Hello,

We are a soft-robotics research group. We need a pneumatic soft tentacle gripper on its own six-axis table-top arm, to study picking up fragile, awkward things such as twigs and rings without sensing their shape or planning a grasp. We expect 25 sets a year, for our own experiments and those of partner groups. We open, alter and repair our equipment ourselves. A joint's electronics must be reachable while the arm stands, and a damaged tentacle must be replaceable by hand.

Pointing straight down, the gripper should pick up objects of 100 g, up to 90 mm across with limbs up to 15 mm thick. It should work out to 700 mm from the base axis and lift them 100 mm. Please include a test object at least that large, on a rest that leaves room around it. Our pressure controller gives 0 to 172 kPa through 3 mm tube. We want three more such lines at the wrist for later grippers.

The arm will also carry other tools: 5 kg centred at the tool flange, 180°/s at each joint, and a full turn each way. It should measure forces and torques at the tool in all six directions. The tool face is ISO 9409-1-50-4-M6. The whole rig should weigh no more than 25 kg, and the arm must meet IP54.

Our tables have four M8 bolts on a 132 mm circle and two 8 mm locating pins 120 mm apart, midway between bolts. The control box gives 48 V for the motors, fused at 15 A, and a separate 48 V stop circuit, fused at 1 A. When the stop circuit opens, the arm must hold its load. The tool may sink up to 40 mm.

This is a premium instrument and cost matters less than repair, but 25 sets can't carry large one-off costs. Processes and suppliers are your choice.

Regards

# The design

**Tentacles that need no aim**

I start at the soft end, because its length sets the arm. A tube with a central bore swells and lengthens when inflated, but stays straight. If the bore lies off centre, the thin wall stretches most and the tube coils round the thick one. I choose 4.5 mm silicone tube with a 1.6 mm bore, 0.8 mm off centre, which leaves walls of 0.65 and 2.25 mm.

If the bore swells to twice its size at 172 kPa, it thrusts with 0.172 × 8.0 = 1.4 N. Acting 0.9 mm from the rubber's centre, that gives about 1.3 N mm. I estimate a coil radius of 9 mm, still to be tested. The coil's inside is then 13.5 mm across, so it grips a 15 mm limb. Tube of twice the size would coil twice as wide, 27 mm inside, and hang loose on that limb. At 300 mm long, each tentacle makes 300 / (2π × 9), about five turns.

One tentacle may miss, so I use twelve: eight on a 50 mm circle and four on 25 mm. All are alike and share one air supply, so nothing has to be aimed. Dip-coating on a tilted pin would make the same section, but we have no dip line. Extruded tube with an off-centre bore only needs cutting and a plug at the tip.

Bonding the tentacles into the head would be simplest, but a torn one would then scrap the head. Each gets a barbed Luer plug, bound with twine, in a brass Luer socket. The manifold, 65 mm across and 17 thick, has two ring channels joined by a cross. A drill can't make a closed ring, so I print it in resin. Our printer makes no fine threads, so they sit in bonded brass bushes. A printed PA12 clevis and a turned aluminium disc join the manifold to the flange.

**Reaching 700 mm with 400 mm hanging down**

From flange to tentacle tips is 402.5 mm. With the tips 100 mm above the table and the tool 700 mm from the base axis, the first wrist axis lies 587 mm out from the shoulder and 440 mm above it, a span of 734 mm. Links of 425 and 392.2 mm give 817 mm, so the elbow stays bent. A gantry would also reach, but it needs a frame 1.4 m wide round the table and can't tilt a tool.

The upper arm runs 138 mm to one side of the base axis and the forearm 7 mm. That leaves 131 − 43 − 37.5 = 50.5 mm between the tubes, so the tubes clear each other as the elbow folds, until the wrist meets the upper arm.

The worst load is the arm stretched level with 5 kg. The payload alone gives 49 N × 0.958 m = 47 N m at the shoulder. With the arm's own weight I estimate 116 N m. The first wrist joint sees 49 × 0.141 = 6.9 N m from the payload, and about 9 N m in all.

The upper arm tube is 86 mm across with a 3 mm wall. Under 5 kg its bending lowers the tool by about 0.13 mm. A 50 mm tube of the same wall would be 5.5 times as flexible and give 0.7 mm.

**Two joints, used three times each**

Driving the shoulder directly would take 125 / 1.6, or 78 times the torque of the 94 mm motor I have room for. A 101:1 strain-wave gear brings its own crossed-roller bearing and leaves the centre open. At 78% efficiency, 1.6 N m becomes 126 N m; I rate the joint at 125 and 150 peak. The wrist joints use a 50 mm motor and are limited by their gear to 11 and 28 N m.

At 180°/s the rotor turns at 3,030 rpm. The large winding then generates 0.13 × 317 = 41 V and drops 3.8 V at peak current, which fits within 48 V.

For the stop, a sprung solenoid pin drops between the arms of a steel star on the rotor. A rigid star would stop the rotor dead and shock the gear, so it slips between bronze washers under a disc spring. The large one slips at 410 N × 0.15 × 2 faces × 17 mm = 2.1 N m, or 212 N m at the joint. That is above the 150 N m peak and below the gear's momentary 369. Three arms leave a gap of about 95°, which gives the pin 5 ms at full speed. Six would sink less but leave only about 2 ms.

With a single pin, a joint could turn up to 120 / 101 = 1.2° before it catches, and the stretched arm would sink at least 58 mm, 18 more than allowed. So each large joint has two pins, 62° apart, about half the star's pitch; a plate screw leaves no room for an even 60°. The free turn is then at most 62 / 101 = 0.61°. The base joint doesn't sink, but has both pins too, so that all large joints are alike.

The stop circuit alone feeds the solenoids, gate drivers and controllers. Opening it therefore sets the brakes, whatever the motors feed back. If only the motor fuse blew, the pins would stay back and the arm would fall, so each board watches the motor voltage and drops its pins when that falls under 40 V.

**Castings, turned parts and the rings between them**

A large housing milled from solid starts as a block of about 131 × 116 × 120 mm, nearly 5 kg. Die casting needs tooling that 25 sets can't pay for. I sand-cast the joint housings and the elbow bend in A356 and machine their seats. Most round parts are turned from 6061, the rotor shafts and brake hubs from steel, and the arm tubes are sawn and bonded to turned ends. Caps are printed in PA12.

Links meet in one kind of ring: a spigot in a socket, eight radial screws and two dowels at uneven angles, so it fits one way only. When a large brake slips at 212 N m, each 5 mm dowel of a large ring carries about 2.2 kN, or 110 MPa in shear. The screws draw the neck onto the spigot, and friction there has to carry the bending, which is still to be worked out for a slipping brake's 212 N m. Once they are tight, soft sealant fills the dowel slots, and a rubber band covers the screws.

**Wires inside, air outside**

Power, stop line and bus run from board to board through hollow joints. The small cable tube has 7.2 mm clear inside its liner. Four 3 mm air tubes need a 7.24 mm circle before any wire goes in. Enlarging every wrist joint for them costs mass, so the air lines run outside in a 19 mm spiral sleeve, on printed holders under steel clamps. The price is wrist travel: the slack allows about 50° each way at each wrist joint.

**Building and opening it**

Each joint is built on the bench. The stator is bonded in, the rotor enters with the gear, and bearing plate, brake, output flange, encoders and board follow. The arm then goes up from the base, ring by ring, with leads drawn through as it grows. Caps go on next, then the gripper and air line. For service, three screws release a cap and expose the drive board.

**Check against the request**

- **Objects of 100 g:** to be tested. I estimate a mean pull of 6.9 N from twelve tentacles, against a weight of 1 N.
- **Test object:** met. The ring is 108 mm across and 22 mm thick, on four forked stands that leave 122 mm under it. Solid PA12 makes it about 103 g; at 102 and 21 mm it would weigh 89 g, too little for the 100 g trial. Sintered at 0.93 g/cm³ the ring would be 96 g, so it must be weighed, and ballasted if short.
- **700 mm reach and 100 mm lift:** met, with about 780 mm possible at that height.
- **172 kPa supply:** to be tested for leaks and tentacle life.
- **Three spare lines:** met, as 3 mm tubes ending at the tool housing.
- **Tentacle change by hand:** to be tested. The narrowest gap between collars is 3.3 mm, so the inner four will be awkward.
- **Electronics access:** met, by three screws a cap, with the arm left whole.
- **5 kg payload:** not shown at the shoulder: 116 of 125 N m leaves 7% on an estimated weight, so the links must be weighed, and lightened if too heavy. Met at the wrist, with an estimated 9 of 11.
- **180°/s:** met for each joint by the voltage sum, 45 of 48 V with either motor. The 15 A fuse won't feed several hard-working joints, so the controller must slow such moves.
- **Full turn each way:** missed with the air line fitted. Without it the drives allow a full turn, though collisions limit the shoulder and the elbow. Only software stops a joint, and the life of the twisting wires is to be tested. I ask the group: is a full turn only without the air line, and less at shoulder and elbow, enough?
- **Force measurement:** met in kind by a bought six-axis sensor behind the flange; its range must still be specified for 5 kg.
- **Tool face and table pattern:** met, with four M6 on 50 mm at the tool, and bolt holes on 132 mm and pin seats 120 mm apart at the base.
- **25 kg:** met at an estimated 21.2 kg.
- **IP54:** to be tested. Lip rings, bands and foam gaskets shut the joints. The dowel slots would stay partly open toward the turning gap, so soft sealant fills them before each band goes on, and again whenever a ring has been opened. The force sensor's seat has no seal in the model yet, and needs an O-ring or sealant.
- **Holding on a stop:** to be tested from rest, missed in fast downward moves. At worst, shoulder and elbow turn 0.61° before they catch and the first wrist joint 1.2°, which makes 10 + 6 + 3 = 19 mm at the tool when stretched. Clutch slip adds to that: at the shoulder 0.61° × 116 / (212 − 116) = 0.74°, or 12 mm, and about 3 mm at elbow and wrist together, where I estimate 47 and 9 N m. That makes 34 mm of the 40 allowed, for an arm at rest; one that is moving down sinks further. With a clutch friction of 0.13 instead of 0.15, even the arm at rest uses all 40, so the spring must suit the friction measured. At 180°/s the stretched shoulder carries the 5 kg at 3 m/s. That alone brings 0.5 × 5 × 3² = 22.5 J to the clutch, which slips 22.5 / (212 − 116) = 0.23 rad, or over 220 mm. I ask the group: is 40 mm from rest enough, or should the controller slow downward moves?
- **Supplies:** met, with separate supply wires for motors and stop circuit and one shared return. The stop circuit takes 27 W / 48 V = 0.6 A of its 1 A.
- **Cost:** not costed. Nothing needs a casting die or an injection mould, but the off-centre silicone tube needs its own extrusion die and the five castings need patterns, all still to be quoted.

**Next steps**

1. Stop the stretched arm under 5 kg, at rest and moving, by the stop circuit and by pulling the motor fuse, and measure the sink; release waits for this.
2. Test the sealed joints to IP54.
3. Settle the turn, and the sink of a moving arm, with the group.

design.py (build123d, millimetres) builds the pieces and their assembly, and ends with product, the parts list, where each made piece names the folder of its shop programs. Its other words: bodies: what moves as one, the first standing still; joins: how the copies of a body hold; joints: a tree, each at 0 in the pose drawn; after: joints that move first; loose: taken away before the rest moves; flexible: thin and springy; couples: gears, screws, belts and cables; cables: drawn only; order: each copy with the way it comes from, and how far; show: about six seconds of the product at work; stands: false if it is held, hung or bolted down; mounted: what a wall, door or bench holds; flexes: a piece that bends as the hinge; bends: pressed aside as the other moves; yearly: how many are made in a year; spec: the ratings, loads, sizes and flows of such a product; drives: what moves each axis; tools: tool points with their payload; unit: two parts of one bought reducer or screw; tolerances: datums, sizes and fits that matter, by piece. Part 1 of 3:

FILE: design.py
import math
from functools import cache
from types import SimpleNamespace

from build123d import *


# ---------------------------------------------------------------- axes and pose
SHOULDER_HEIGHT, UPPER_ARM, FOREARM = 162.5, 425, 392.2
WRIST_OFFSET, WRIST_LENGTH, FLANGE_LENGTH = 133.3, 99.7, 99.6
FOREARM_OFFSET = 7  # the forearm's tube from the base axis
LEAN, RISE, ROLL = 10, 21, 38  # upper arm back from upright, forearm above level, air inlet from +x

# ---------------------------------------------------------------- fits
LEAD, SHORT_LEAD = 0.5, 0.2  # lead-in chamfers
SLIP, RING_PLAY = 0.04, 0.03  # play of a pilot in its bore, and of a link's spigot in its socket
BOND, TUBE_BOND = 0.06, 0.12  # play of a bonded seat, and of a spigot bonded into a thin tube
GRIP, SNUG = 0.03, 0.02  # interference of a pressed hub, and of a bearing or a short dowel
STRETCH, LIP, RUBBER_GRIP = 1.5, 0.6, 0.4  # on the diameter: of a band on its neck, a seal's lip on its collar, and a rubber seat in its bore
PITCH = {2: 0.4, 2.5: 0.45, 3: 0.5, 4: 0.7, 5: 0.8, 6: 1, 6.35: 0.907, 8: 1.25}
CLEAR = {2: 2.4, 2.5: 2.9, 3: 3.4, 4: 4.5, 5: 5.5, 6: 6.6, 8: 8.5}
HEAD = {2: 3.8, 2.5: 4.5, 3: 5.5, 4: 7, 5: 8.5, 6: 10, 8: 13}  # ISO 4762
KEY = {2: 1.5, 2.5: 2, 3: 2.5, 4: 3, 5: 4, 6: 5, 8: 6}
FLAT_HEAD = 2.24  # ISO 10642, times the thread
POINT, REAM_STOCK = 0.3, 0.2  # the length of a 118 degree drill's point, times its diameter, and what a drill leaves for the reamer


def columns(**table):
    """One set of named sizes for each column of a table."""
    return [SimpleNamespace(**dict(zip(table, column))) for column in zip(*table.values())]


# A ring joins two links: a spigot in a socket, two dowels in slots of the neck, radial screws that draw the neck onto the spigot,
# and a rubber band over them. z = 0 is the band's middle.
LARGE_RING, FOREARM_RING, SMALL_RING = RINGS = columns(
    band=(14, 14, 8),
    band_d=(116, 100, 77),
    neck=(110, 94, 72),  # under the band
    socket=(98, 82, 62),
    lip=(6, 6, 5.5),  # the neck's end face
    spigot=(12, 12, 8.5),
    room=(94, 78, 59),  # the cored passage behind the socket
    screw=(4, 4, 3),
    screw_length=(12, 12, 10),
    screws=(8, 8, 8),
    screw_z=(0, 0, 0.8),
    pin=(5, 5, 3),  # twice as long as thick, and half of it in the spigot
    pin_z=(2, 2, 2.5),
)
PIN_ANGLES, PIN_PLAY = (90, 225), 0.02  # uneven, so that a link fits one way only
SINK = 0.2  # the radial screws' heads lie this far under the neck's surface

# The joint module in two sizes. z = 0 is the middle of its output band, +z points to the cap and +x to the side port.
LARGE, SMALL = columns(
    name=("Large", "Small"),
    ring=(LARGE_RING, SMALL_RING),
    # housing
    d=(116, 77),
    end=(7.5, 4.5),
    port_d=(113, 75),
    blend=(12, 8),
    rim=(34.5, 26),  # the slanted rim, above the port's axis
    rim_slope=(24, 16),
    rim_wall=(4, 3.5),
    deck=(72, 59),  # the face that carries the bearing plate
    # cap: its crown above the port's axis, and how full its shoulder is (2 would be an ellipse)
    crown=(72.5, 64),
    fullness=(3.4, 5.2),
    cap_wall=(2.5, 2),
    # lip ring between housing and output flange
    seal_d=(112, 73), seal_z=(7.5, 6), collar=(104, 66), collar_top=(11, 9),
    # strain-wave gear with crossed-roller bearing, and its two bolt circles
    gear=("SHG-25-100-2SO", "SHF-14-100-2SO"), gear_d=(110, 70), gear_face=(12, 10), gear_foot=(16, 12.5), gear_back=(40, 28), gear_seat=(44, 31.5),
    spline_d=(85, 50), spline_top=(25, 20), teeth_d=(63.5, 35.6), race_d=(89, 54),
    gear_screw=(4, 3), gear_screw_length=(40, 30), gear_circle=(102, 64), gear_screws=(12, 8),
    flange_circle=(77, 44), flange_screw_length=(16, 12), flange_screws=(16, 8), flange_web=(8, 6),
    wave_bore=(28, 17), wave_top=(28, 22),
    # lip ring on the rotor shaft, in the plate that shuts the gear's grease in
    shaft_seal_bore=(32, 20), shaft_seal_d=(42, 26),
    # frameless motor
    stator_d=(94, 50), stator_bore=(59, 30), stack=((51, 65), (39, 52)), winding_d=(90, 47), rotor_bore=(40, 20),
    # rotor bearings, hollow shaft and cable tube
    bearing=("6805", "6802"), bearing_bore=(25, 15), bearing_d=(37, 24), bearing_width=(7, 5), inner_ring=(28.8, 17.9),
    shaft_bore=(22, 12), tube_stock=(21, 11), tube_d=(20, 10), tube_bore=(17, 8), dish=(3, 1.5),
    # the cable tube's own bearing, in the top of the brake hub
    tube_bearing=("6704", "6700"), tube_bearing_d=(27, 15), tube_inner_ring=(22, 11.4),
    # bearing plate, and its window for the motor's wires and their plug
    plate=(5, 5), plate_d=(106, 67), plate_screw=(3, 2.5), plate_screw_length=(10, 10), plate_circle=(100, 59),
    lead_radius=(38, 19), window=((26, 11), (12, 7)),
    # brake and encoders
    star_d=(50, 29), star=(2.5, 2), star_bore=(30, 18), star_hub=(38, 22), star_arm=(6, 4.5), encoder_d=(39, 26),
    solenoid=((22, 12, 12), (15, 10, 10)), unit_screw=(2.5, 2),
    brake_angles=((90, 28), (90,)),  # two pins, about half a star pitch apart, halve the large joints' free turn; at 30 the second would touch a plate screw
    pin_force=((0.3, 0.6), (0.15, 0.3)),  # newtons on the solenoid's pin, engaged and pulled back
    # The star is gripped between two bronze washers by a disc spring: (sheet, free height, fitted height, newtons).
    # At a friction of 0.15 it slips at 2.1 and 0.33 N m, which is 212 and 33 at the joint: over the peak torque, and under the gears' momentary 369 and 54.
    brake_spring=((0.7, 1.5, 1, 410), (0.35, 0.8, 0.5, 110)),
    # retaining rings on the brake hub (DIN 471) and in the bearing plate: thickness, and depth of the groove
    clip=(1.5, 1.2), clip_groove=(0.7, 0.5),
    # drive board on three posts
    post_radius=(44, 26.5), post=(27, 23), post_stud=(5, 4), cap_post=(18, 15), post_flats=(5.5, 5), board_d=(98, 61), board_hole=(20, 12),
    # sockets on the board: (kind, ways, angle, radius); port and centre stand between their two power contacts
    sockets=(dict(port=("ZH", 3, 34, 33), centre=("ZH", 3, 125, 20), motor=("VH", 6, 270, 32), brake=("PH", 2, 90, 39), encoder=("PH", 6, 180, 39)),
             dict(port=("ZH", 3, 40, 20), centre=("ZH", 3, 130, 14), motor=("XH", 3, 300, 17), brake=("PH", 2, 88, 22.5), encoder=("PH", 6, 188, 22))),
    wire=(2.4, 1.8), motor_wire=(1.5, 1.2),
    # N m at the joint. Large: the motor's 1.6 and 1.9, times 101 and 0.78; its gear bears 140 and 204. Small: the gear's own limits.
    rated=(125, 11), peak=(150, 28),
)
SPEED = 180  # degrees a second
SIGNAL_LEAD, LINER, GROMMET = 1.5, 0.4, 1
RATIO = 101  # the flexspline is fixed and the circular spline turns
KERB = 2  # the deck is cut this far into the casting
CORE_FILLET = 2
SEAL_PLATE, SHAFT_SEAL, TUBE_BEARING = 1.5, 4, 4
PLATE_SPIGOT, PLATE_BOSS, PLATE_LIP, SPRING_GAP = 1.5, 3.5, 1.5, 1
STAR_ARMS, STAR_PLAY, HUB_FLANGE, FRICTION_WASHER, CLIP_PLAY = 3, 0.08, 1.5, 0.5, 0.1
STAR_BAND = 0.02  # on the star's thickness, each way
ENCODER_RING, HEAD_ARM, AIR_GAP, EAR, SET_SCREW = 3.5, 3.5, 0.5, 1.5, (2, 4)
BRAKE_STROKE, HEAD_ANGLE, POST_ANGLES = 3, 180, (0, 135, 225)
BOARD, POST_STUD, CAP_FLOOR, CAP_SCREW, UNIT_SCREW = 1.6, 5, 2, 6, 5
GASKET, GASKET_GAP = 3, 2  # closed-cell foam, free and squeezed
HEM, HEM_PROUD = 4, 0.3  # the cap's edge
CAP_TABS, CAP_TAB, CAP_PLAY = (65, 125, 235, 295), (1.2, 8, 4), 0.4  # they locate it in the housing: thick, wide, long
CONNECTOR = dict(VH=(3.96, 3.9, 8.5, 16.5), XH=(2.5, 4.9, 5.8, 9.8), PH=(2, 3.9, 4.5, 8), ZH=(1.5, 3, 3.5, 5.6))  # JST: pitch, length beyond the pins, width, mated height
PIN_HOLE = dict(VH=1.7, XH=0.95, PH=0.75, ZH=0.73)
# The bus has a round contact for each pole, in two sizes so that they can't be swapped, and a ZH plug between them; each passes the cable tubes
POLES = {"Plus": (-1, 2), "Minus": (1, 2.5)}  # side of the row, pin
BUS_USES, BUS_PITCH, POLE_SOCKET, POLE_HEIGHT, POLE_WALL, POLE_SLIT, POLE_HOLE = ("port", "centre"), 6.5, 6, 10, 0.6, 0.35, 2.2

# Housings: the port's axis above the output band, and the port's band from the housing's axis.
BASE_HOUSING = SimpleNamespace(size=LARGE, height=78, port=72)
ARM_HOUSING = SimpleNamespace(size=LARGE, height=66, port=67)
WRIST_HOUSING = SimpleNamespace(size=SMALL, height=47.5, port=WRIST_LENGTH - 47.5)
LONG_HOUSING = SimpleNamespace(size=SMALL, height=WRIST_HOUSING.height, port=WRIST_OFFSET - FOREARM_OFFSET - WRIST_HOUSING.height)

# Base
BASE_RING = SHOULDER_HEIGHT - BASE_HOUSING.height
BASE_D, BASE_TOP_D, BASE_FOOT, BASE_PAD, SCALLOP = 149, 112, 6, 12, 32
BASE_CIRCLE, BASE_BOLT = 132, 8
BASE_PIN, BASE_PIN_DEPTH, BASE_PIN_CIRCLE, BASE_SLOT = 8, 9, 120, 10  # a hole and a slot for the table's two locating pins
BASE_ROOM, BASE_ROOM_TOP, BASE_COVER = 103, 45, (105, 12)
INLET_Z, INLET_FACE, INLET_SEAT, INLET_THREAD, INLET_PITCH, INLET_STUB, INLET_ANGLE = 28, 64, 26, 20, 1.5, 14, 135  # robot cable socket

# Elbow bend: from the elbow's output band to the forearm's band.
BEND_DROP = BASE_HOUSING.port - FOREARM_OFFSET
BEND_PORT, BEND_D, BEND_WALL = 64, (114, 98), 5

# Arm tubes, with bonded ends.
UPPER_TUBE, FOREARM_TUBE, TUBE_WALL = 86, 75, 3
SEAT_WALL, FOREARM_MOUTH = 2.5, 46  # the wall where a tube is bored for its end, and the bore at the wrist
FLARE, FLARE_END, FLARE_RADIUS, WRIST_END, TUBE_SPIGOT = 28, 34, 14, 14, 22
UPPER_SPAN = UPPER_ARM - 2 * ARM_HOUSING.port
FOREARM_SPAN = FOREARM - BEND_PORT - WRIST_HOUSING.port

# Tool housing and flange (ISO 9409-1-50-4-M6), from the last band.
TOOL_FACE = WRIST_HOUSING.height - FLANGE_LENGTH
TOOL_D, TOOL_END, TOOL_TAPER = 75, TOOL_FACE + 6.5, 3
TOOL_FLOOR, SENSOR_TOP, SENSOR_D, SENSOR_NECK, SENSOR_PILOT = -22, -26, 58, 24, 3
SENSOR_CIRCLE, SENSOR_SCREW, SENSOR_SCREWS, SENSOR_HEAD_ROOM, SENSOR_HEAD_DEPTH = 42, 4, 8, 7.5, 6  # the same at both its faces
FLANGE_D, FLANGE, FLANGE_CIRCLE, FLANGE_SCREW, RECESS, RECESS_DEPTH, DOWEL = 63, 10, 50, 6, 31.5, 6.5, 6
TOOL_PLUG_Z, TOOL_PLUG_ANGLE, TOOL_PLUG_FACE, TOOL_PLUG_STUB = -14, -48, 36, 8
TOOL_PLUG_SEAT, TOOL_PLUG_THREAD, TOOL_PLUG_PITCH = 12, 8, 1

# Gripper head, from the flange's face.
DISC_D, DISC, DISC_PILOT = 71, 8.5, 3
DISC_PLAY = 0.12  # of its pilot in the flange's recess, so that the dowel finds its hole
BRACKET, CLEVIS_DEPTH, BRACKET_SCREWS = (50, 24, 42), 20, 40
TAB, TAB_SHOWN, CLEVIS_BOLTS, CLEVIS_BOLT, BOLT_RISE = (51, 12), 11, 30, 5, 9
CLEVIS_PLAY, WASHER = 0.5, 1
MANIFOLD_D, MANIFOLD = 65, 17
PORT_RINGS = ((50, 8, 22.5), (25, 4, 45))  # circle, ports, first angle
PORT_THREAD, PORT_DEPTH, PORT_STUD, AIR_THREAD, AIR_STUD = 6.35, 8, 6.5, 5, 5  # 1/4-28 UNF and M5
BUSH_WALL = 1  # the printer makes no fine threads, so they lie in bonded brass bushes
CHANNEL, CHANNEL_Z = 3, 11  # air channels, above the manifold's underside
BRACKET_END = -DISC - BRACKET[2]
MANIFOLD_FACE = BRACKET_END - TAB_SHOWN - MANIFOLD
LUER_BODY, LUER_NECK, LUER_COLLAR, BARB, BINDING = (9.5, 10), (6.4, 2.5), (11, 9.5), (2, 6), (6.2, 4)  # diameter, length
LUER_TIP, LUER_TAPER, LUER_DEPTH, LUER_CONE = 4, 0.06, 7, 2  # ISO 80369-7
LUER_MOUTH = LUER_BODY[1] + LUER_NECK[1] + LUER_COLLAR[1] - 1.5
ROOT = LUER_BODY[1] + LUER_NECK[1] + LUER_COLLAR[1] + LUER_CONE  # from the manifold to a filament's root

# Filaments: twelve of one straight tube, whose bore lies off centre. Air stretches the thin wall most, and coils the tube round the thick one.
FILAMENT_D, FILAMENT_LENGTH = 4.5, 300
FILAMENT_BORE, BORE_OFFSET, TIP_PLUG = 1.6, 0.8, 4
CURL, CURL_AT = 120, 200

# Air line dress: sleeve holders under worm-drive clamps.
SLEEVE, HOLDER_REACH, HOLDER_WIDTH, HOLDER_WALL, SADDLE, SADDLE_RADIUS = 19, 18, 20, 2.5, 3, 12
STRAP, STRAP_WIDTH, STRAP_SLOTS, STRAP_SLOT, STRAP_PITCH = 0.7, 12, 16, (1.4, 6), 3.2
UPPER_CLAMPS, FOREARM_CLAMPS, TOOL_CLAMP = (42, UPPER_SPAN - 42), (46, FOREARM_SPAN - 28), -33

TOOL_HOLDER_ANGLE, WORM_ANGLES = 30, (80, 100, 140)  # the worms on upper arm, forearm and tool
SLEEVE_END, SLEEVE_TURN, SLEEVE_GAP, SLEEVE_SEAM, AIR_TUBE, INLET_TUBE = 62, 28, 1.5, 0.6, 3, 6
UNION, UNION_SEAT, UNION_FLOOR, FITTING_SEAT = 22, 11, 13, 4
INLET_RUN, INLET_DROOP, INLET_END = 34, 22, 36  # the inlet tube runs level, droops, and ends in the union
# How the sleeve and the tubes hang between their holders: (link, x, y, z).
SLEEVE_FOOT = (("base", -20, 125, 10), ("base", 40, 86, 10), ("base", 80, 38, 10), ("base", 87, -24, 10), ("base", 58, -76, 10), ("base", 0, -94, 12), ("base", -70, -97, 29),
               ("shoulder", -128, -100, 57), ("shoulder", -163, -98, 112), ("upper arm", -150, -84, 182), ("upper arm", -137, -62, 238))
SLEEVE_LOOP = (("upper arm", -124, -24, 536), ("upper arm", -88, -76, 537), ("upper arm", -52, -108, 478), ("upper arm", -26, -98, 424), ("forearm", -14, -44, 400),
               ("forearm", -5, 10, 424), ("forearm", -2, 30, 480), ("forearm", -4, 9, 528), ("forearm", -7, -10, 544))
WRIST_ARCH = (("forearm", 0, -335, 692), ("forearm", -16, -356, 720), ("wrist 1", -52, -364, 718), ("wrist 2", -86, -358, 696), ("wrist 2", -106, -346, 672))
AIR_LOOP = (("tool", -100, -334, 608), ("tool", -72, -328, 594))
AIR_BEND = 15  # the radius of the air tube's half turn into the union
SPARE_LOOP = (("tool", -104, -336, 609), ("tool", -84, -332, 597), ("tool", -76, -326, 582), ("tool", -92, -326, 574), ("tool", -112, -334, 588))
SPARE_TUBES = (((3.2, 0), "#d9b48a plastic"), ((-3.2, 0), "#9fdcae plastic"), ((0, -3.2), "#d8dc9a plastic"))

# The test ring and its four forked stands.
TARGET_AT, TARGET_TURN, TARGET_D, TARGET_SECTION = (-124, -420), 44, 108, 22
STAND_RADIUS, STAND_FOOT, STAND_POST, FORK_Z, PRONG, PRONG_ANGLE = 57, (74, 5), 14, 97, (10, 4, 34), 38
PRONG_BALL = 4.4
REACH_DOWN, LIFT = 210, 150  # how far the gripper is lowered through the ring, and how far it lifts it


# ================================================================ features that many pieces use
DOWN, UP = (Align.CENTER, Align.CENTER, Align.MAX), (Align.CENTER, Align.CENTER, Align.MIN)
FLIP = Rot(180, 0, 0)


def sin(degrees):
    return math.sin(math.radians(degrees))


def cos(degrees):
    return math.cos(math.radians(degrees))


def tan(degrees):
    return math.tan(math.radians(degrees))


def section(*corners):
    """Half the section of a round piece, from corners (diameter, z). A third number chamfers the corner, or rounds it if negative."""
    with BuildSketch(Plane.XZ) as half:
        Polygon(*[(d / 2, z) for d, z, *_ in corners], align=None)
        for d, z, size in (c for c in corners if len(c) == 3):
            corner = half.vertices().sort_by_distance((d / 2, z, 0))[0]
            if size > 0:
                chamfer(corner, size)
            else:
                fillet(corner, -size)
    return half.sketch


def annulus(bore, outside, low, high, edge=0):
    """The section of a plain ring."""
    broken = (edge,) if edge else ()
    return section(*[(d, z, *broken) for d, z in ((bore, low), (outside, low), (outside, high), (bore, high))])


def drill(places, d, depth):
    """Holes that go in against each place's z."""
    with Locations(*places):
        Cylinder(d / 2, depth, align=DOWN, mode=Mode.SUBTRACT)


def tap(places, thread, depth):
    """Blind tapped holes, drilled three pitches deeper than the thread."""
    drill(places, thread, depth)
    drill(places, thread - PITCH[thread], depth + 3 * PITCH[thread])


def bolt_circle(count, d, z, start=None):
    first = 180 / count if start is None else start
    return [Rot(0, 0, first + 360 * k / count) * Pos(d / 2, 0, z) for k in range(count)]


def radial(angle, radius, z):
    """A place on a round wall, with its z pointing outward."""
    return Rot(0, 0, angle) * Pos(radius, 0, z) * Rot(0, 90, 0)


def ring_seats(ring, d):
    """The places of a ring's radial screws, on the diameter d."""
    return [radial((k + 0.5) * 360 / ring.screws, d / 2, ring.screw_z) for k in range(ring.screws)]


def pin_seats(ring):
    """Where a ring's dowels enter the spigot."""
    return [radial(angle, ring.socket / 2, ring.pin_z) for angle in PIN_ANGLES]


def pin_holes(ring):
    """Reamed; they end in the drill's point."""
    d, under = ring.pin - SNUG, ring.pin - REAM_STOCK
    hole = section((0, 1), (d, 1), (d, -ring.pin), (under, -ring.pin), (0, -ring.pin - POINT * under))
    for seat in pin_seats(ring):
        revolve(seat * hole, Axis(Plane(seat).origin, Plane(seat).z_dir), mode=Mode.SUBTRACT)


def pin_slots(ring):
    """The middle of each slot's mouth, on the neck's end face; x points outward."""
    return [Rot(0, 0, angle) * Pos((ring.socket + ring.neck) / 4, 0, ring.lip) for angle in PIN_ANGLES]


def slot_depth(ring):
    return ring.lip - ring.pin_z + ring.pin / 2 + 0.2


def ring_thread(ring):
    """How deep the radial threads go into a spigot."""
    return ring.screw_length + SINK - (ring.neck - ring.socket) / 2 + 1.5 * PITCH[ring.screw]


def neck_holes(ring, at=Location()):
    hole, mouth = CLEAR[ring.screw], FLAT_HEAD * ring.screw + 4 * SINK
    places = [at * seat for seat in ring_seats(ring, ring.neck + 2 * SINK)]
    drill(places, hole, (ring.neck - ring.socket) / 2 + 1)
    with Locations(*places):
        Cone(hole / 4, mouth / 2, mouth / 2 - hole / 4, align=DOWN, mode=Mode.SUBTRACT)
    with Locations(*[at * mouth for mouth in pin_slots(ring)]):
        Box((ring.neck - ring.socket) / 2 + 2, ring.pin + PIN_PLAY, slot_depth(ring), align=DOWN, mode=Mode.SUBTRACT)


def socket_floor(ring):
    return ring.lip - ring.spigot - 1


def neck(ring):
    """The section of a socket's neck, from the shoulder under the band to its end face."""
    return section((0, -ring.band / 2), (ring.neck, -ring.band / 2), (ring.neck, ring.lip, LEAD), (0, ring.lip))


def socket(ring):
    """The section of a socket's bore, with its lead-in."""
    return section((0, socket_floor(ring)), (ring.socket, socket_floor(ring)), (ring.socket, ring.lip - LEAD), (ring.socket + 2 * LEAD, ring.lip), (0, ring.lip))


def side_port(height, reach):
    """The ring of a port that points along +x."""
    return Plane((reach, 0, height), x_dir=(0, 0, 1), z_dir=(1, 0, 0)).location


def port_of(housing):
    return side_port(housing.height, housing.port)


def rim_plane(s, height):
    return Plane((0, 0, height), x_dir=(cos(s.rim_slope), 0, sin(s.rim_slope)), z_dir=(-sin(s.rim_slope), 0, cos(s.rim_slope)))


# ================================================================ places inside a joint module
def plate_top(s):
    return s.deck + s.plate


def plate_bore(s):
    return s.winding_d + 1


def front_bearing_z(s):
    return s.gear_face - s.bearing_width


def gear_floor(s):
    """The housing's shoulder, on which the seal plate and the gear are bolted."""
    return s.gear_seat + SEAL_PLATE


def hub_foot(s):
    return s.deck + s.bearing_width


def star_z(s):
    return hub_foot(s) + PLATE_LIP + 0.5 + HUB_FLANGE + FRICTION_WASHER


def brake_spring_z(s):
    return star_z(s) + s.star + FRICTION_WASHER


def motor_ring_z(s):
    """It lies on the brake's retaining ring."""
    return brake_spring_z(s) + s.brake_spring[2] + s.clip


def tube_bearing_z(s):
    return motor_ring_z(s) + ENCODER_RING


def output_ring_z(s):
    return tube_bearing_z(s) + HEAD_ARM + 2 * AIR_GAP


def hub_groove(s):
    """A retaining ring's groove: the diameter that it is cut in, that of its root, and both flanks."""
    return s.star_bore - STAR_PLAY, s.star_bore - 2 * s.clip_groove, motor_ring_z(s) - s.clip - CLIP_PLAY, motor_ring_z(s)


def plate_groove(s):
    return s.bearing_d - SNUG / 2, s.bearing_d + 2 * s.clip_groove, s.deck - s.clip - CLIP_PLAY, s.deck


def tube_ends(s):
    return s.ring.lip - s.ring.spigot + s.dish + 1, output_ring_z(s) + ENCODER_RING


def set_screw_seat(bore, z):
    """An encoder ring's set screw faces the low side of the housing's rim, where a key reaches it."""
    return radial(HEAD_ANGLE, bore / 2 + SET_SCREW[1], z + ENCODER_RING / 2)


def board_z(s):
    return plate_top(s) + s.post


def cap_seat(s):
    return board_z(s) + BOARD + s.cap_post


def gear_seats(s, z):
    return [p * FLIP for p in bolt_circle(s.gear_screws, s.gear_circle, z)]


def flange_seats(s, z):
    """The ring's radial screws lie midway between two of them."""
    return [p * FLIP for p in bolt_circle(s.flange_screws, s.flange_circle, z, 180 / s.ring.screws - 180 / s.flange_screws)]


def plate_seats(s, z):
    return bolt_circle(3, s.plate_circle, z, 40)


def post_seats(s, z):
    return [Rot(0, 0, a) * Pos(s.post_radius, 0, z) for a in POST_ANGLES]


def solenoid_places(s):
    return [Rot(0, 0, angle) * Pos(s.star_d / 2 + 1.5 + s.solenoid[0] / 2, 0, plate_top(s)) for angle in s.brake_angles]


def head_place(s):
    return Rot(0, 0, HEAD_ANGLE) * Pos(s.star_d / 2 + 8, 0, plate_top(s))


def ears(s, z=0):
    """The two screw holes of the solenoid and of the read head."""
    return [Pos(0, side * (s.solenoid[1] / 2 + s.unit_screw + 1), z) for side in (1, -1)]


def unit_seats(s, z=0):
    return [at * ear for at in (*solenoid_places(s), head_place(s)) for ear in ears(s, z)]


def lead_window(s):
    """Its length lies along x, square to the radius."""
    return Rot(0, 0, s.sockets["motor"][2]) * Pos(s.lead_radius, 0, plate_top(s)) * Rot(0, 0, 90)


def socket_place(s, use):
    """A socket on top of the board; its row of pins lies along x, square to the radius."""
    angle, radius = s.sockets[use][2:]
    return Rot(0, 0, angle) * Pos(radius, 0, board_z(s) + BOARD) * Rot(0, 0, 90)


def pole_place(row, pole):
    return row * Pos(POLES[pole][0] * BUS_PITCH, 0, 0)


# ================================================================ castings
@cache
def tee(d, port_d, blend, height):
    """A barrel and its side port, blended, and longer than any housing needs."""
    with BuildPart() as body:
        with Locations((0, 0, height)):
            Cylinder(d / 2, 2 * d, rotation=(0, 0, 180))
            Cylinder(port_d / 2, 1.25 * d, rotation=(0, 90, 0), align=UP)
        fillet(body.edges().filter_by(lambda e: e.geom_type not in (GeomType.LINE, GeomType.CIRCLE)), blend)
    return body.part


def housing_outline(housing, port_end, stock=0):
    """The housing seen from the side: output end, port face and slanted rim."""
    s, back = housing.size, -housing.size.d / 2 - 5
    rim = [(x, housing.height + s.rim + stock + x * tan(s.rim_slope)) for x in (port_end, back)]
    with BuildSketch(Plane.XZ) as side:
        Polygon((back, s.end - stock), (port_end, s.end - stock), *rim, align=None)
    return side.sketch


def port_room(housing, length):
    """The cored passage in the port; it ends on the barrel, and opens over the deck."""
    s = housing.size
    with BuildPart() as room:
        with Locations((0, 0, housing.height)):
            passage = Cylinder(s.ring.room / 2, 1.25 * s.d, rotation=(0, 90, 0), align=UP)
        Cylinder(s.d / 2, 2 * s.d, rotation=(0, 0, 180), align=UP, mode=Mode.SUBTRACT)
        fillet(room.edges().filter_by(lambda e: e.geom_type not in (GeomType.LINE, GeomType.CIRCLE)), CORE_FILLET)
        add(split(passage, Plane.XY.offset(s.deck + KERB), mode=Mode.PRIVATE))
        split(bisect_by=Plane.YZ.offset(length), keep=Keep.BOTTOM)
    return room.part


def joint_housing(housing):
    s, ring, port = housing.size, housing.size.ring, port_of(housing)
    top_room = s.d - 2 * s.rim_wall
    with BuildPart() as part:
        add(tee(s.d, s.port_d, s.blend, housing.height))
        extrude(housing_outline(housing, housing.port - ring.band / 2), s.d, both=True, mode=Mode.INTERSECT)
        revolve(port * neck(ring), Axis(Plane(port).origin, (1, 0, 0)))
        # seal, gear, stator and plate seats, the deck and the room under the cap
        revolve(section((0, s.end), (s.seal_d + 2 * LEAD, s.end), (s.seal_d, s.end + LEAD), (s.seal_d, s.collar_top), (s.gear_d + SLIP, s.collar_top),
                        (s.gear_d + SLIP, gear_floor(s)), (s.stator_d + 2 * LEAD, gear_floor(s)), (s.stator_d, gear_floor(s) + LEAD), (s.stator_d, s.stack[1]),
                        (plate_bore(s), s.stack[1]), (plate_bore(s), s.deck), (top_room - 1, s.deck), (top_room - 1, s.deck + KERB + 0.7),
                        (top_room, s.deck + KERB + 2), (top_room, 2 * s.d), (0, 2 * s.d)), mode=Mode.SUBTRACT)
        add(port_room(housing, housing.port + ring.lip), mode=Mode.SUBTRACT)
        revolve(port * socket(ring), Axis(Plane(port).origin, (1, 0, 0)), mode=Mode.SUBTRACT)
        neck_holes(ring, port)
        tap(gear_seats(s, gear_floor(s)), s.gear_screw, gear_thread(s))
        tap(plate_seats(s, s.deck), s.plate_screw, plate_thread(s))
    return part.part


def gear_thread(s):
    return s.gear_screw_length - (gear_floor(s) - s.gear_foot) + 1.5


def plate_thread(s):
    return s.plate_screw_length - s.plate + 1


def make_base_housing():
    return joint_housing(BASE_HOUSING)


def make_arm_housing():
    return joint_housing(ARM_HOUSING)


def make_wrist_housing():
    return joint_housing(WRIST_HOUSING)


def make_long_wrist_housing():
    return joint_housing(LONG_HOUSING)


BEND_RING = side_port(-BEND_DROP, BEND_PORT)


def bend_sections(diameters):
    """Round sections fanned about the elbow's inner corner, from the joint's shoulder to the forearm's."""
    x, z = BEND_PORT - FOREARM_RING.band / 2, -LARGE_RING.band / 2
    discs = []
    for k, d in enumerate(diameters):
        angle = 90 * k / (len(diameters) - 1)
        centre = (x * (1 - cos(angle)), 0, z - (BEND_DROP + z) * sin(angle))
        discs.append(Face(Wire.make_circle(d / 2, Plane(centre, x_dir=(cos(angle), 0, sin(angle)), z_dir=(sin(angle), 0, -cos(angle))))))
    return discs


def bend_outside():
    return [BEND_D[0] + (BEND_D[1] - BEND_D[0]) * (1 - cos(22.5 * k)) / 2 for k in range(9)]


def bend_inside():
    """The wall thickens toward both sockets."""
    inside = [d - 2 * BEND_WALL for d in bend_outside()]
    return [LARGE_RING.room, (LARGE_RING.room + inside[2]) / 2, *inside[2:-2], (FOREARM_RING.room + inside[-3]) / 2, FOREARM_RING.room]


def make_elbow_bend():
    ends = ((LARGE_RING, Location()), (FOREARM_RING, BEND_RING))
    with BuildPart() as part:
        loft(bend_sections(bend_outside()))
        loft(bend_sections(bend_inside()), mode=Mode.SUBTRACT)
        for ring, at in ends:
            axis = Axis(Plane(at).origin, Plane(at).z_dir)
            revolve(at * neck(ring), axis)
            revolve(at * socket(ring), axis, mode=Mode.SUBTRACT)
            neck_holes(ring, at)
    return part.part


# ================================================================ base, tubes and tool housing
def base_bolts():
    return bolt_circle(4, BASE_CIRCLE, BASE_PAD, 0)


BASE_INLET = radial(INLET_ANGLE, INLET_FACE, INLET_Z)
BASE_BUS = BASE_INLET * Pos(0, 0, -INLET_STUB) * FLIP * Rot(0, 0, 90)  # the bus's row, on the back of the base's socket
BASE_PIN_HOLE, BASE_PIN_SLOT = (p * FLIP for p in bolt_circle(2, BASE_PIN_CIRCLE, 0, 45))


def make_base():
    ring = LARGE_RING
    shoulder, lip, floor = (BASE_RING + z for z in (-ring.band / 2, ring.lip, socket_floor(ring)))
    seat, seat_top = BASE_COVER[0], BASE_COVER[1] + 1
    with BuildPart() as part:
        revolve(section((seat, 0, 1), (BASE_D, 0, LEAD), (BASE_D, BASE_FOOT), (BASE_TOP_D, shoulder), (ring.neck, shoulder), (ring.neck, lip, LEAD),
                        (ring.socket, lip, LEAD), (ring.socket, floor), (ring.room, floor), (ring.room, BASE_ROOM_TOP + 20), (BASE_ROOM, BASE_ROOM_TOP),
                        (BASE_ROOM, seat_top), (seat, seat_top)))
        with Locations(*bolt_circle(4, BASE_D, BASE_PAD, 0)):
            Cylinder(SCALLOP / 2, BASE_RING, align=UP, mode=Mode.SUBTRACT)
        drill(base_bolts(), CLEAR[BASE_BOLT], BASE_PAD)
        drill([BASE_PIN_HOLE], BASE_PIN + PIN_PLAY, BASE_PIN_DEPTH)
        with BuildSketch(BASE_PIN_SLOT):
            SlotOverall(BASE_SLOT, BASE_PIN + PIN_PLAY)
        extrude(amount=-BASE_PIN_DEPTH, mode=Mode.SUBTRACT)
        with Locations(BASE_INLET):
            Cylinder(INLET_SEAT / 2, 20, align=UP, mode=Mode.SUBTRACT)
        drill([BASE_INLET], INLET_THREAD, 20)
        neck_holes(ring, Pos(0, 0, BASE_RING))
    return part.part


def spigot_holes(ring, bore):
    drill(ring_seats(ring, ring.socket), ring.screw, (ring.socket - bore) / 2 + 1)
    pin_holes(ring)


def flared_end(ring, tube):
    foot, seat, bore = ring.lip - ring.spigot, tube - 2 * SEAT_WALL - TUBE_BOND, tube - 4 * TUBE_WALL
    with BuildPart() as part:
        revolve(section((bore, foot, 1), (ring.socket - RING_PLAY, foot, LEAD), (ring.socket - RING_PLAY, ring.lip), (ring.neck, ring.lip, 0.3), (ring.neck, ring.lip + 3),
                        (tube, FLARE, -FLARE_RADIUS), (tube, FLARE_END), (seat, FLARE_END), (seat, FLARE_END + TUBE_SPIGOT, LEAD), (bore, FLARE_END + TUBE_SPIGOT, 1)))
        spigot_holes(ring, bore)
    return part.part


def make_upper_arm_end():
    return flared_end(LARGE_RING, UPPER_TUBE)


def make_forearm_flare():
    return flared_end(FOREARM_RING, FOREARM_TUBE)


def make_forearm_end():
    ring, top, mouth = SMALL_RING, WRIST_END + TUBE_SPIGOT, FOREARM_MOUTH
    foot, seat, bore = ring.lip - ring.spigot, FOREARM_TUBE - 2 * SEAT_WALL - TUBE_BOND, FOREARM_TUBE - 4 * TUBE_WALL
    with BuildPart() as part:
        revolve(section((mouth, foot, 1), (ring.socket - RING_PLAY, foot, LEAD), (ring.socket - RING_PLAY, ring.lip), (FOREARM_TUBE, ring.lip, LEAD), (FOREARM_TUBE, WRIST_END),
                        (seat, WRIST_END), (seat, top, LEAD), (bore, top, 1), (bore, WRIST_END), (mouth, ring.lip)))
        spigot_holes(ring, mouth)
    return part.part


def arm_tube(d, length):
    seat, bore, depth = d - 2 * SEAT_WALL, d - 2 * TUBE_WALL, TUBE_SPIGOT + 1
    with BuildPart() as part:
        revolve(section((seat, 0, LEAD), (d, 0), (d, length), (seat, length, LEAD), (seat, length - depth), (bore, length - depth - 1), (bore, depth + 1), (seat, depth)))
    return part.part


def make_upper_arm_tube():
    return arm_tube(UPPER_TUBE, UPPER_SPAN - 2 * FLARE_END)


def make_forearm_tube():
    return arm_tube(FOREARM_TUBE, FOREARM_SPAN - FLARE_END - WRIST_END)


def band(ring):
    with BuildPart() as part:
        revolve(annulus(ring.neck - STRETCH, ring.band_d, -ring.band / 2, ring.band / 2))
    return part.part


def make_large_band():
    return band(LARGE_RING)


def make_forearm_band():
    return band(FOREARM_RING)


def make_small_band():
    return band(SMALL_RING)


TOOL_PLUG = radial(TOOL_PLUG_ANGLE, TOOL_PLUG_FACE, TOOL_PLUG_Z)
SENSOR_FOOT = TOOL_FACE + FLANGE
SENSOR_BUS, SENSOR_OUTLET = Pos(0, 0, TOOL_FLOOR) * Rot(0, 0, -90), Pos(6, 0, TOOL_FLOOR) * Rot(0, 0, -90)  # the sockets in its top


def sensor_seats(z):
    return bolt_circle(SENSOR_SCREWS, SENSOR_CIRCLE, z, 0)


def flange_bolts(z):
    return [p * FLIP for p in bolt_circle(4, FLANGE_CIRCLE, z)]


def dowel_place(z):
    return Pos(0, FLANGE_CIRCLE / 2, z)


def flange_fixings(z):
    """The tool flange is held by screws sunk into its face."""
    return [p * FLIP for p in bolt_circle(SENSOR_SCREWS, SENSOR_CIRCLE, z)]


def make_tool_housing():
    ring = SMALL_RING
    shoulder, floor = -ring.band / 2, socket_floor(ring)
    with BuildPart() as part:
        revolve(section((FLANGE_D + 1, TOOL_END, LEAD), (TOOL_D, TOOL_END, TOOL_TAPER), (TOOL_D, shoulder), (ring.neck, shoulder), (ring.neck, ring.lip, LEAD),
                        (ring.socket, ring.lip, LEAD), (ring.socket, floor), (ring.room, floor), (ring.room, TOOL_FLOOR), (SENSOR_NECK, TOOL_FLOOR),
                        (SENSOR_NECK, SENSOR_TOP, LEAD), (FLANGE_D + 1, SENSOR_TOP)))
        drill(sensor_seats(TOOL_FLOOR), CLEAR[SENSOR_SCREW], TOOL_FLOOR - SENSOR_TOP)
        with Locations(TOOL_PLUG):
            Cylinder(TOOL_PLUG_SEAT / 2, 5, align=UP, mode=Mode.SUBTRACT)
        drill([TOOL_PLUG], TOOL_PLUG_THREAD, 10)
        neck_holes(ring)
    return part.part


def make_tool_flange():
    """ISO 9409-1-50-4-M6; z = 0 is its face."""
    with BuildPart() as part:
        revolve(section((SENSOR_NECK, RECESS_DEPTH), (RECESS, RECESS_DEPTH), (RECESS, 0, LEAD), (FLANGE_D, 0, LEAD), (FLANGE_D, FLANGE, LEAD), (SENSOR_NECK, FLANGE, LEAD)))
        drill(flange_bolts(0), FLANGE_SCREW, FLANGE)
        drill([dowel_place(FLANGE)], DOWEL, FLANGE)
        drill(flange_fixings(0), SENSOR_HEAD_ROOM, SENSOR_HEAD_DEPTH)
        drill(flange_fixings(SENSOR_HEAD_DEPTH), CLEAR[SENSOR_SCREW], FLANGE)
    return part.part


# ================================================================ the joint module's own pieces
def output_flange(s):
    ring, (tube_foot, _) = s.ring, tube_ends(s)
    foot, pocket = ring.lip - ring.spigot, front_bearing_z(s) - SPRING_GAP
    pilot, dish_d = s.gear_foot - 1, s.flange_circle - 3 * s.gear_screw - 3
    with BuildPart() as part:
        revolve(section((s.tube_bore, foot + s.dish, 0.3), (dish_d - 2 * s.dish, foot + s.dish), (dish_d, foot), (ring.socket - RING_PLAY, foot, LEAD), (ring.socket - RING_PLAY, ring.lip),
                        (s.collar, ring.lip, 0.3), (s.collar, s.collar_top, 0.3), (s.spline_d + 6, s.collar_top), (s.spline_d + 6, pilot), (s.spline_d + SLIP, pilot, LEAD),
                        (s.spline_d + SLIP, s.gear_face), (s.bearing_d + SNUG, s.gear_face, LEAD), (s.bearing_d + SNUG, pocket), (s.tube_d + SLIP, pocket, 0.3),
                        (s.tube_d + SLIP, tube_foot), (s.tube_bore, tube_foot)))
        drill(flange_seats(s, foot), CLEAR[s.gear_screw], s.gear_face - foot)
        drill(flange_seats(s, foot), 2 * s.gear_screw, s.gear_face - s.flange_web - foot)
        tap(ring_seats(ring, ring.socket), ring.screw, ring_thread(ring))
        pin_holes(ring)
    return part.part


def make_large_output_flange():
    return output_flange(LARGE)


def make_small_output_flange():
    return output_flange(SMALL)


def seal_plate(s):
    """It is bolted in between gear and housing, with flange sealant on both faces; its hub lies inside the flexspline."""
    hub, rim, foot = s.shaft_seal_d + 5, s.gear_d - 0.1, s.gear_seat - SHAFT_SEAL - LEAD
    with BuildPart() as part:
        revolve(section((s.shaft_seal_d, foot, LEAD), (hub, foot, 0.3), (hub, s.gear_seat), (rim, s.gear_seat), (rim, gear_floor(s), 0.3),
                        (s.shaft_seal_d - 3, gear_floor(s), 0.3), (s.shaft_seal_d - 3, s.gear_seat), (s.shaft_seal_d, s.gear_seat)))
        drill(gear_seats(s, s.gear_seat), CLEAR[s.gear_screw], SEAL_PLATE)
    return part.part


def make_large_seal_plate():
    return seal_plate(LARGE)


def make_small_seal_plate():
    return seal_plate(SMALL)


def hub_is_stepped(s):
    """The large hub has a shoulder for the tube's bearing; in the small one it stands on the shaft's end."""
    return s.tube_bearing_d > s.bearing_bore


def hub_bore(s):
    """The small hub's bore is also the seat of the tube's bearing."""
    return s.bearing_bore + SNUG / 2 - (GRIP if hub_is_stepped(s) else SNUG)


def rotor_shaft(s):
    foot, top, collar = front_bearing_z(s), tube_bearing_z(s) - 0.5 * hub_is_stepped(s), s.stack[0] - 1
    seat, wave, rotor = s.bearing_bore + SNUG / 2, s.wave_bore + GRIP, s.rotor_bore - BOND
    with BuildPart() as part:
        revolve(section((s.shaft_bore, foot, 0.3), (seat, foot, LEAD), (seat, s.gear_face), (wave, s.gear_face, 0.3), (wave, s.wave_top), (s.shaft_seal_bore, s.wave_top, LEAD),
                        (s.shaft_seal_bore, collar - 2), (s.rotor_bore + 3, collar - 2, 0.3), (s.rotor_bore + 3, collar), (rotor, collar), (rotor, s.stack[1] + 1, LEAD),
                        (s.wave_bore, s.stack[1] + 1), (s.wave_bore, s.deck), (seat, s.deck), (seat, top, 0.3), (s.shaft_bore, top, 0.3)))
    return part.part


def make_large_rotor_shaft():
    return rotor_shaft(LARGE)


def make_small_rotor_shaft():
    return rotor_shaft(SMALL)


def cable_tube(s):
    """Its foot is bonded into the output flange, and its top runs in a bearing under the output encoder's ring."""
    (foot, top), seat = tube_ends(s), s.tube_d - SNUG
    low, high = front_bearing_z(s) - SPRING_GAP + 0.5, tube_bearing_z(s) - 1
    with BuildPart() as part:
        revolve(section((s.tube_bore, foot, SHORT_LEAD), (seat, foot, 0.3), (seat, low), (s.tube_stock, low), (s.tube_stock, high), (seat, high), (seat, top, 0.3), (s.tube_bore, top, SHORT_LEAD)))
    return part.part


def make_large_cable_tube():
    return cable_tube(LARGE)


def make_small_cable_tube():
    return cable_tube(SMALL)


def bearing_plate(s):
    """The rear bearing lies between its lip and a retaining ring, and holds the rotor both ways against the gear's thrust."""
    under, boss, lip, top = s.deck - PLATE_SPIGOT, s.deck - PLATE_BOSS, hub_foot(s), plate_top(s)
    hub, spigot, seat = s.bearing_d + 5, plate_bore(s) - SLIP, s.bearing_d - SNUG / 2
    with BuildPart() as part:
        revolve(section((seat, boss, LEAD), (hub, boss, 0.3), (hub, under), (spigot, under, LEAD), (spigot, s.deck), (s.plate_d, s.deck, 0.3), (s.plate_d, top, 0.3), (hub, top),
                        (hub, lip + PLATE_LIP, 0.3), (s.bearing_d - 3, lip + PLATE_LIP, 0.3), (s.bearing_d - 3, lip), (seat, lip)))
        revolve(annulus(*plate_groove(s)), mode=Mode.SUBTRACT)
        drill(plate_seats(s, top), CLEAR[s.plate_screw], top - under)
        drill(post_seats(s, top), s.plate_screw, top - under)
        drill(unit_seats(s), s.unit_screw, top - under)
        with BuildSketch(lead_window(s)):
            SlotOverall(*s.window)
        extrude(amount=under - top, mode=Mode.SUBTRACT)
    return part.part


def make_large_bearing_plate():
    return bearing_plate(LARGE)


def make_small_bearing_plate():
    return bearing_plate(SMALL)


def brake_hub(s):
    """Pressed on the shaft against the rear bearing. It carries the star's friction pack, the motor's encoder ring and the cable tube's bearing."""
    foot, flange, top = hub_foot(s), star_z(s) - FRICTION_WASHER, tube_bearing_z(s) + TUBE_BEARING
    bore, seat, sleeve = hub_bore(s), s.tube_bearing_d - SNUG / 2, s.star_bore - STAR_PLAY
    shoulder = [(seat, tube_bearing_z(s)), (bore, tube_bearing_z(s))] if hub_is_stepped(s) else []
    with BuildPart() as part:
        revolve(section((bore, foot, 0.3), (s.inner_ring, foot), (s.inner_ring, flange - HUB_FLANGE), (s.star_hub, flange - HUB_FLANGE, SHORT_LEAD), (s.star_hub, flange),
                        (sleeve, flange), (sleeve, top, 0.3), (seat, top, 0.3), *shoulder))
        revolve(annulus(*hub_groove(s)), mode=Mode.SUBTRACT)
    return part.part


def make_large_brake_hub():
    return brake_hub(LARGE)


def make_small_brake_hub():
    return brake_hub(SMALL)


def brake_star(s):
    """The sprung pin of the solenoid drops between two arms when the stop line opens; the rotor then slips to rest inside the star.
    The gaps are wide enough for the pin to get in at full speed. Both faces are ground, for its thickness sets the disc spring's force."""
    with BuildPart() as part:
        with BuildSketch():
            Circle(s.star_hub / 2)
            with PolarLocations(0, STAR_ARMS):
                Rectangle(s.star_d, s.star_arm, align=(Align.MIN, Align.CENTER))
            Circle(s.star_d / 2, mode=Mode.INTERSECT)
        extrude(amount=s.star)
        fillet(part.edges().filter_by(Axis.Z), 1)
        drill([Pos(0, 0, s.star)], s.star_bore, s.star)
    return part.part


def make_large_brake_star():
    return brake_star(LARGE)


def make_small_brake_star():
    return brake_star(SMALL)


def drive_board(s):
    with BuildPart() as part:
        revolve(annulus(s.board_hole, s.board_d, 0, BOARD))
        drill(post_seats(s, BOARD), s.plate_screw + 0.2, BOARD)
        for use, (kind, ways, _, _) in s.sockets.items():
            row = Pos(0, 0, -board_z(s)) * socket_place(s, use)
            drill([row * pin for pin in GridLocations(CONNECTOR[kind][0], 0, ways, 1).local_locations], PIN_HOLE[kind], BOARD)
            if use in BUS_USES:
                drill([pole_place(row, pole) for pole in POLES], POLE_HOLE, BOARD)
    return part.part


def make_large_drive_board():
    return drive_board(LARGE)


def make_small_drive_board():
    return drive_board(SMALL)


# ================================================================ caps; z = 0 is the port's axis
def cap_sections(s, wall=0):
    """Slanted sections that are round when seen along the axis; with a wall, those of the room inside."""
    foot, discs = s.rim + GASKET_GAP / cos(s.rim_slope) - wall / 10, []
    for angle in range(0, 85, 4):
        size = (cos(angle) ** s.fullness + sin(angle) ** s.fullness) ** (-1 / s.fullness)
        rise = size * sin(angle)
        radius, height = (s.d / 2 - wall) * size * cos(angle), foot + (s.crown - wall - foot) * rise
        slant = math.degrees(math.atan(tan(s.rim_slope) * (1 - rise)))
        plane = Plane((0, 0, height), x_dir=(cos(slant), 0, sin(slant)), z_dir=(-sin(slant), 0, cos(slant)))
        discs.append(Face(Wire.make_ellipse(radius / cos(slant) + 0.001, radius, plane)))
    return discs


def cap_posts(housing):
    """The posts' tops, where the cap's bosses bear."""
    return post_seats(housing.size, cap_seat(housing.size) - housing.height)


def cap_edge(s):
    """The hem that bears on the gasket, and the tabs under it that enter the housing's mouth."""
    rim, (thick, wide, long) = rim_plane(s, s.rim).offset(GASKET_GAP), CAP_TAB
    outside = s.d - 2 * s.rim_wall - 2 * CAP_PLAY
    with BuildPart() as tabs:
        with BuildSketch():
            for angle in CAP_TABS:
                Rectangle(s.d, wide, rotation=angle, align=(Align.MIN, Align.CENTER))
            Circle(outside / 2, mode=Mode.INTERSECT)
            Circle(outside / 2 - thick, mode=Mode.SUBTRACT)
        extrude(amount=s.crown)
        split(bisect_by=rim.offset(-long), keep=Keep.TOP)
        split(bisect_by=rim, keep=Keep.BOTTOM)
    with BuildPart() as edge:
        revolve(annulus(outside - 2 * thick, s.d + 2 * HEM_PROUD, 0, s.crown))
        split(bisect_by=rim, keep=Keep.TOP)
        split(bisect_by=rim.offset(HEM), keep=Keep.BOTTOM)
        add(tabs.part)
    return edge.part


def cap(housing):
    s = housing.size
    with BuildPart() as part:
        loft(cap_sections(s))
        with BuildPart(mode=Mode.SUBTRACT):
            loft(cap_sections(s, s.cap_wall))
            with Locations(*cap_posts(housing)):
                Cylinder(s.plate_screw + 1.8, s.d, align=UP, mode=Mode.SUBTRACT)
        add(cap_edge(s))
        with Locations(*[p * Pos(0, 0, CAP_FLOOR) for p in cap_posts(housing)]):
            Cylinder(s.plate_screw + 0.1, s.d, align=UP, mode=Mode.SUBTRACT)
            Cylinder(CLEAR[s.plate_screw] / 2, CAP_FLOOR + 1, align=DOWN, mode=Mode.SUBTRACT)
    return part.part


def make_large_cap():
    return cap(ARM_HOUSING)


def make_small_cap():
    return cap(WRIST_HOUSING)


def cap_gasket(s):
    with BuildPart() as part:
        with BuildSketch():
            for radius, mode in ((s.d / 2 - 0.2, Mode.ADD), (s.d / 2 - s.rim_wall + 0.2, Mode.SUBTRACT)):
                Ellipse(radius / cos(s.rim_slope), radius, mode=mode)
        extrude(amount=GASKET)
    return part.part


def make_large_cap_gasket():
    return cap_gasket(LARGE)


def make_small_cap_gasket():
    return cap_gasket(SMALL)


# ================================================================ gripper head; z = 0 is the flange's face
def bracket_seats(z):
    return [Pos(side * BRACKET_SCREWS / 2, 0, z) for side in (1, -1)]


def clevis_seats(y):
    return [Pos(side * CLEVIS_BOLTS / 2, y, BRACKET_END + BOLT_RISE) * Rot(90, 0, 0) for side in (1, -1)]


def ports(z):
    return [p for d, count, start in PORT_RINGS for p in bolt_circle(count, d, z, start)]


AIR_INLET = radial(0, TAB[0] / 2, BRACKET_END)
DISC_WEB, BRACKET_SCREW, INSERT = 2.5, 4, 8


def make_adapter_disc():
    """Mates with ISO 9409-1-50-4-M6."""
    with BuildPart() as part:
        revolve(section((0, -DISC), (DISC_D, -DISC, 1), (DISC_D, 0, 1), (RECESS - DISC_PLAY, 0), (RECESS - DISC_PLAY, DISC_PILOT, 0.3), (0, DISC_PILOT)))
        drill(flange_bolts(-DISC), CLEAR[FLANGE_SCREW], DISC)
        drill(flange_bolts(-DISC), HEAD[FLANGE_SCREW] + 1, DISC - DISC_WEB)
        drill([dowel_place(0)], DOWEL - GRIP, DISC)
        drill(bracket_seats(0), CLEAR[BRACKET_SCREW], DISC)
        drill(bracket_seats(0), 2 * BRACKET_SCREW, BRACKET_SCREW + 0.5)
    return part.part

def make_bracket():
    with BuildPart() as part:
        with BuildSketch(Plane.XY.offset(-DISC)):
            RectangleRounded(*BRACKET[:2], 2)
        extrude(amount=-BRACKET[2])
        fillet(part.edges().group_by(Axis.Z)[0], 1.5)
        with Locations((0, 0, BRACKET_END)):
            Box(BRACKET[0], TAB[1] + CLEVIS_PLAY, CLEVIS_DEPTH, align=UP, mode=Mode.SUBTRACT)
        drill(clevis_seats(-BRACKET[1] / 2), CLEAR[CLEVIS_BOLT], BRACKET[1])
        drill(bracket_seats(-DISC), BRACKET_SCREW + 1, INSERT + 2)  # heat-set inserts
    return part.part


def make_manifold():
    top, level = MANIFOLD_FACE + MANIFOLD, MANIFOLD_FACE + CHANNEL_Z
    with BuildPart() as part:
        revolve(section((0, MANIFOLD_FACE), (MANIFOLD_D, MANIFOLD_FACE, -2.5), (MANIFOLD_D, top, -3), (0, top)))
        with Locations((0, 0, top)):
            Box(*TAB, TAB_SHOWN + CLEVIS_DEPTH, align=UP)
        fillet(part.edges().filter_by(GeomType.LINE).filter_by_position(Axis.Z, top - 0.01, top + 0.01), 1.5)
        chamfer(part.edges().group_by(Axis.Z)[-1], 1)
        drill(clevis_seats(-TAB[1] / 2), CLEAR[CLEVIS_BOLT], TAB[1])
        # one inlet feeds two ring channels through a riser and a cross
        with BuildSketch(Plane.XY.offset(level)):
            for d, _, _ in PORT_RINGS:
                Circle((d + CHANNEL) / 2)
                Circle((d - CHANNEL) / 2, mode=Mode.SUBTRACT)
            for angle in (0, 90):
                Rectangle(PORT_RINGS[0][0], CHANNEL, rotation=angle)
        extrude(amount=CHANNEL / 2, both=True, mode=Mode.SUBTRACT)
        drill([Pos(0, 0, BRACKET_END + CHANNEL)], CHANNEL + 1, BRACKET_END + CHANNEL - level)
        drill([AIR_INLET], CHANNEL, TAB[0] / 2)
        outlets = [p * FLIP for p in ports(MANIFOLD_FACE)]
        drill(outlets, CHANNEL + 1, CHANNEL_Z)
        for places, thread in (([AIR_INLET], AIR_THREAD), (outlets, PORT_THREAD)):
            drill(places, thread + 2 * BUSH_WALL + 0.2, PORT_DEPTH)
    return part.part


def make_filament():
    """The root's bore is on the origin; the filament hangs along -z, with its thick wall toward +x."""
    with BuildPart() as part:
        with BuildSketch():
            with Locations((BORE_OFFSET, 0)):
                Circle(FILAMENT_D / 2)
            Circle(FILAMENT_BORE / 2, mode=Mode.SUBTRACT)
        extrude(amount=-FILAMENT_LENGTH)
    return part.part


# ================================================================ air line dress and test piece
def strap_outline(tube, grown=0):
    """The way that a clamp takes round the tube and over the holder's saddle."""
    big, small = tube / 2 + grown, SADDLE_RADIUS + grown
    apart = tube / 2 + SADDLE - SADDLE_RADIUS
    c = (big - small) / apart
    s = math.sqrt(1 - c * c)
    with BuildSketch() as outline:
        Circle(big)
        with Locations((apart, 0)):
            Circle(small)
        Polygon((big * c, -big * s), (apart + small * c, -small * s), (apart + small * c, small * s), (big * c, big * s), align=None)
    return outline.sketch


def sleeve_holder(tube):
    centre = tube / 2 + HOLDER_REACH
    with BuildPart() as part:
        with BuildSketch():
            Rectangle(centre, SLEEVE - 3, align=(Align.MIN, Align.CENTER))
            Circle(tube / 2, mode=Mode.SUBTRACT)
            with Locations((centre, 0)):
                Circle(SLEEVE / 2 + HOLDER_WALL)
                Circle(SLEEVE / 2 + 0.2, mode=Mode.SUBTRACT)
        extrude(amount=HOLDER_WIDTH / 2, both=True)
        extrude(strap_outline(tube, STRAP + 0.8) - strap_outline(tube), STRAP_WIDTH / 2 + 0.3, both=True, mode=Mode.SUBTRACT)
    return part.part


def make_upper_arm_holder():
    return sleeve_holder(UPPER_TUBE)


def make_forearm_holder():
    return sleeve_holder(FOREARM_TUBE)


def make_test_ring():
    with BuildPart() as part:
        Torus((TARGET_D - TARGET_SECTION) / 2, TARGET_SECTION / 2)
    return part.part


def make_ring_stand():
    (foot_d, foot), (root_d, tip_d, length) = STAND_FOOT, PRONG
    with BuildPart() as part:
        revolve(section((0, 0), (foot_d, 0, -1), (foot_d, foot, -3), (STAND_POST, foot, -4), (STAND_POST, FORK_Z + 4, -5), (0, FORK_Z + 4)))
        for side in (1, -1):
            at = Pos(0, 0, FORK_Z - 2) * Rot(0, side * PRONG_ANGLE, 0)
            revolve(at * section((0, 0), (root_d, 0), (tip_d, length), (0, length)), Axis(Plane(at).origin, Plane(at).z_dir))
            with Locations(at * Pos(0, 0, length)):
                Sphere(PRONG_BALL / 2)
    return part.part


# ================================================================ bought parts
def key_socket(flats, z, depth):
    with BuildSketch(Plane.XY.offset(z)) as hexagon:
        RegularPolygon(flats / 2, 6, major_radius=False)
    extrude(hexagon.sketch, -depth, mode=Mode.SUBTRACT)


@cache
def cap_screw(m, length):
    with BuildPart() as part:
        revolve(section((0, -length), (m, -length, 0.12 * m), (m, 0), (HEAD[m], 0), (HEAD[m], m, 0.1 * m), (0, m)))
        key_socket(KEY[m], m, 0.55 * m)
    return part.part


@cache
def flat_screw(m, length):
    with BuildPart() as part:
        revolve(section((0, -length), (m, -length, 0.1 * m), (m, (1 - FLAT_HEAD) * m / 2), (FLAT_HEAD * m, 0), (0, 0)))
        key_socket(KEY[m] - 0.5, 0, 0.44 * m)
    return part.part


def plain_ring(bore, outside, low, high, edge=0):
    with BuildPart() as part:
        revolve(annulus(bore, outside, low, high, edge))
    return part.part


def lock_nut(m, flats, height, collar):
    with BuildPart() as part:
        with BuildSketch():
            RegularPolygon(flats / 2, 6, major_radius=False)
            Circle(m / 2, mode=Mode.SUBTRACT)
        extrude(amount=height)
        revolve(section((m, height), (flats - 0.5, height), (0.8 * flats, height + collar), (m, height + collar)))
    return part.part


def dowel(d, length):
    with BuildPart() as part:
        revolve(section((0, 0), (d, 0, d / 10), (d, length, d / 10), (0, length)))
    return part.part


def set_screw(m, length):
    with BuildPart() as part:
        revolve(section((0, -length), (m, -length, 0.2 * m), (m, 0, 0.1 * m), (0, 0)))
        key_socket(0.45 * m, 0, 0.75 * m)
    return part.part


def spacer(s, length, stud=POST_STUD):
    with BuildPart() as part:
        with BuildSketch():
            RegularPolygon(s.post_flats / 2, 6, major_radius=False)
        extrude(amount=length)
        Cylinder(s.plate_screw / 2, stud, align=DOWN)
        drill([Pos(0, 0, length)], s.plate_screw, POST_STUD + 2)
    return part.part


def raceway(s, d):
    """The vee in which the crossed rollers run."""
    middle = (s.spline_top + s.gear_back) / 2
    return (d, middle - 2), (d + 4, middle), (d, middle + 2)


def output_bearing_outer(s):
    with BuildPart() as part:
        revolve(section((s.race_d, s.gear_foot), *raceway(s, s.race_d), (s.race_d, s.gear_back), (s.gear_d, s.gear_back), (s.gear_d, s.gear_foot, 0.3)))
        drill(gear_seats(s, s.gear_foot), CLEAR[s.gear_screw], s.gear_back)
    return part.part
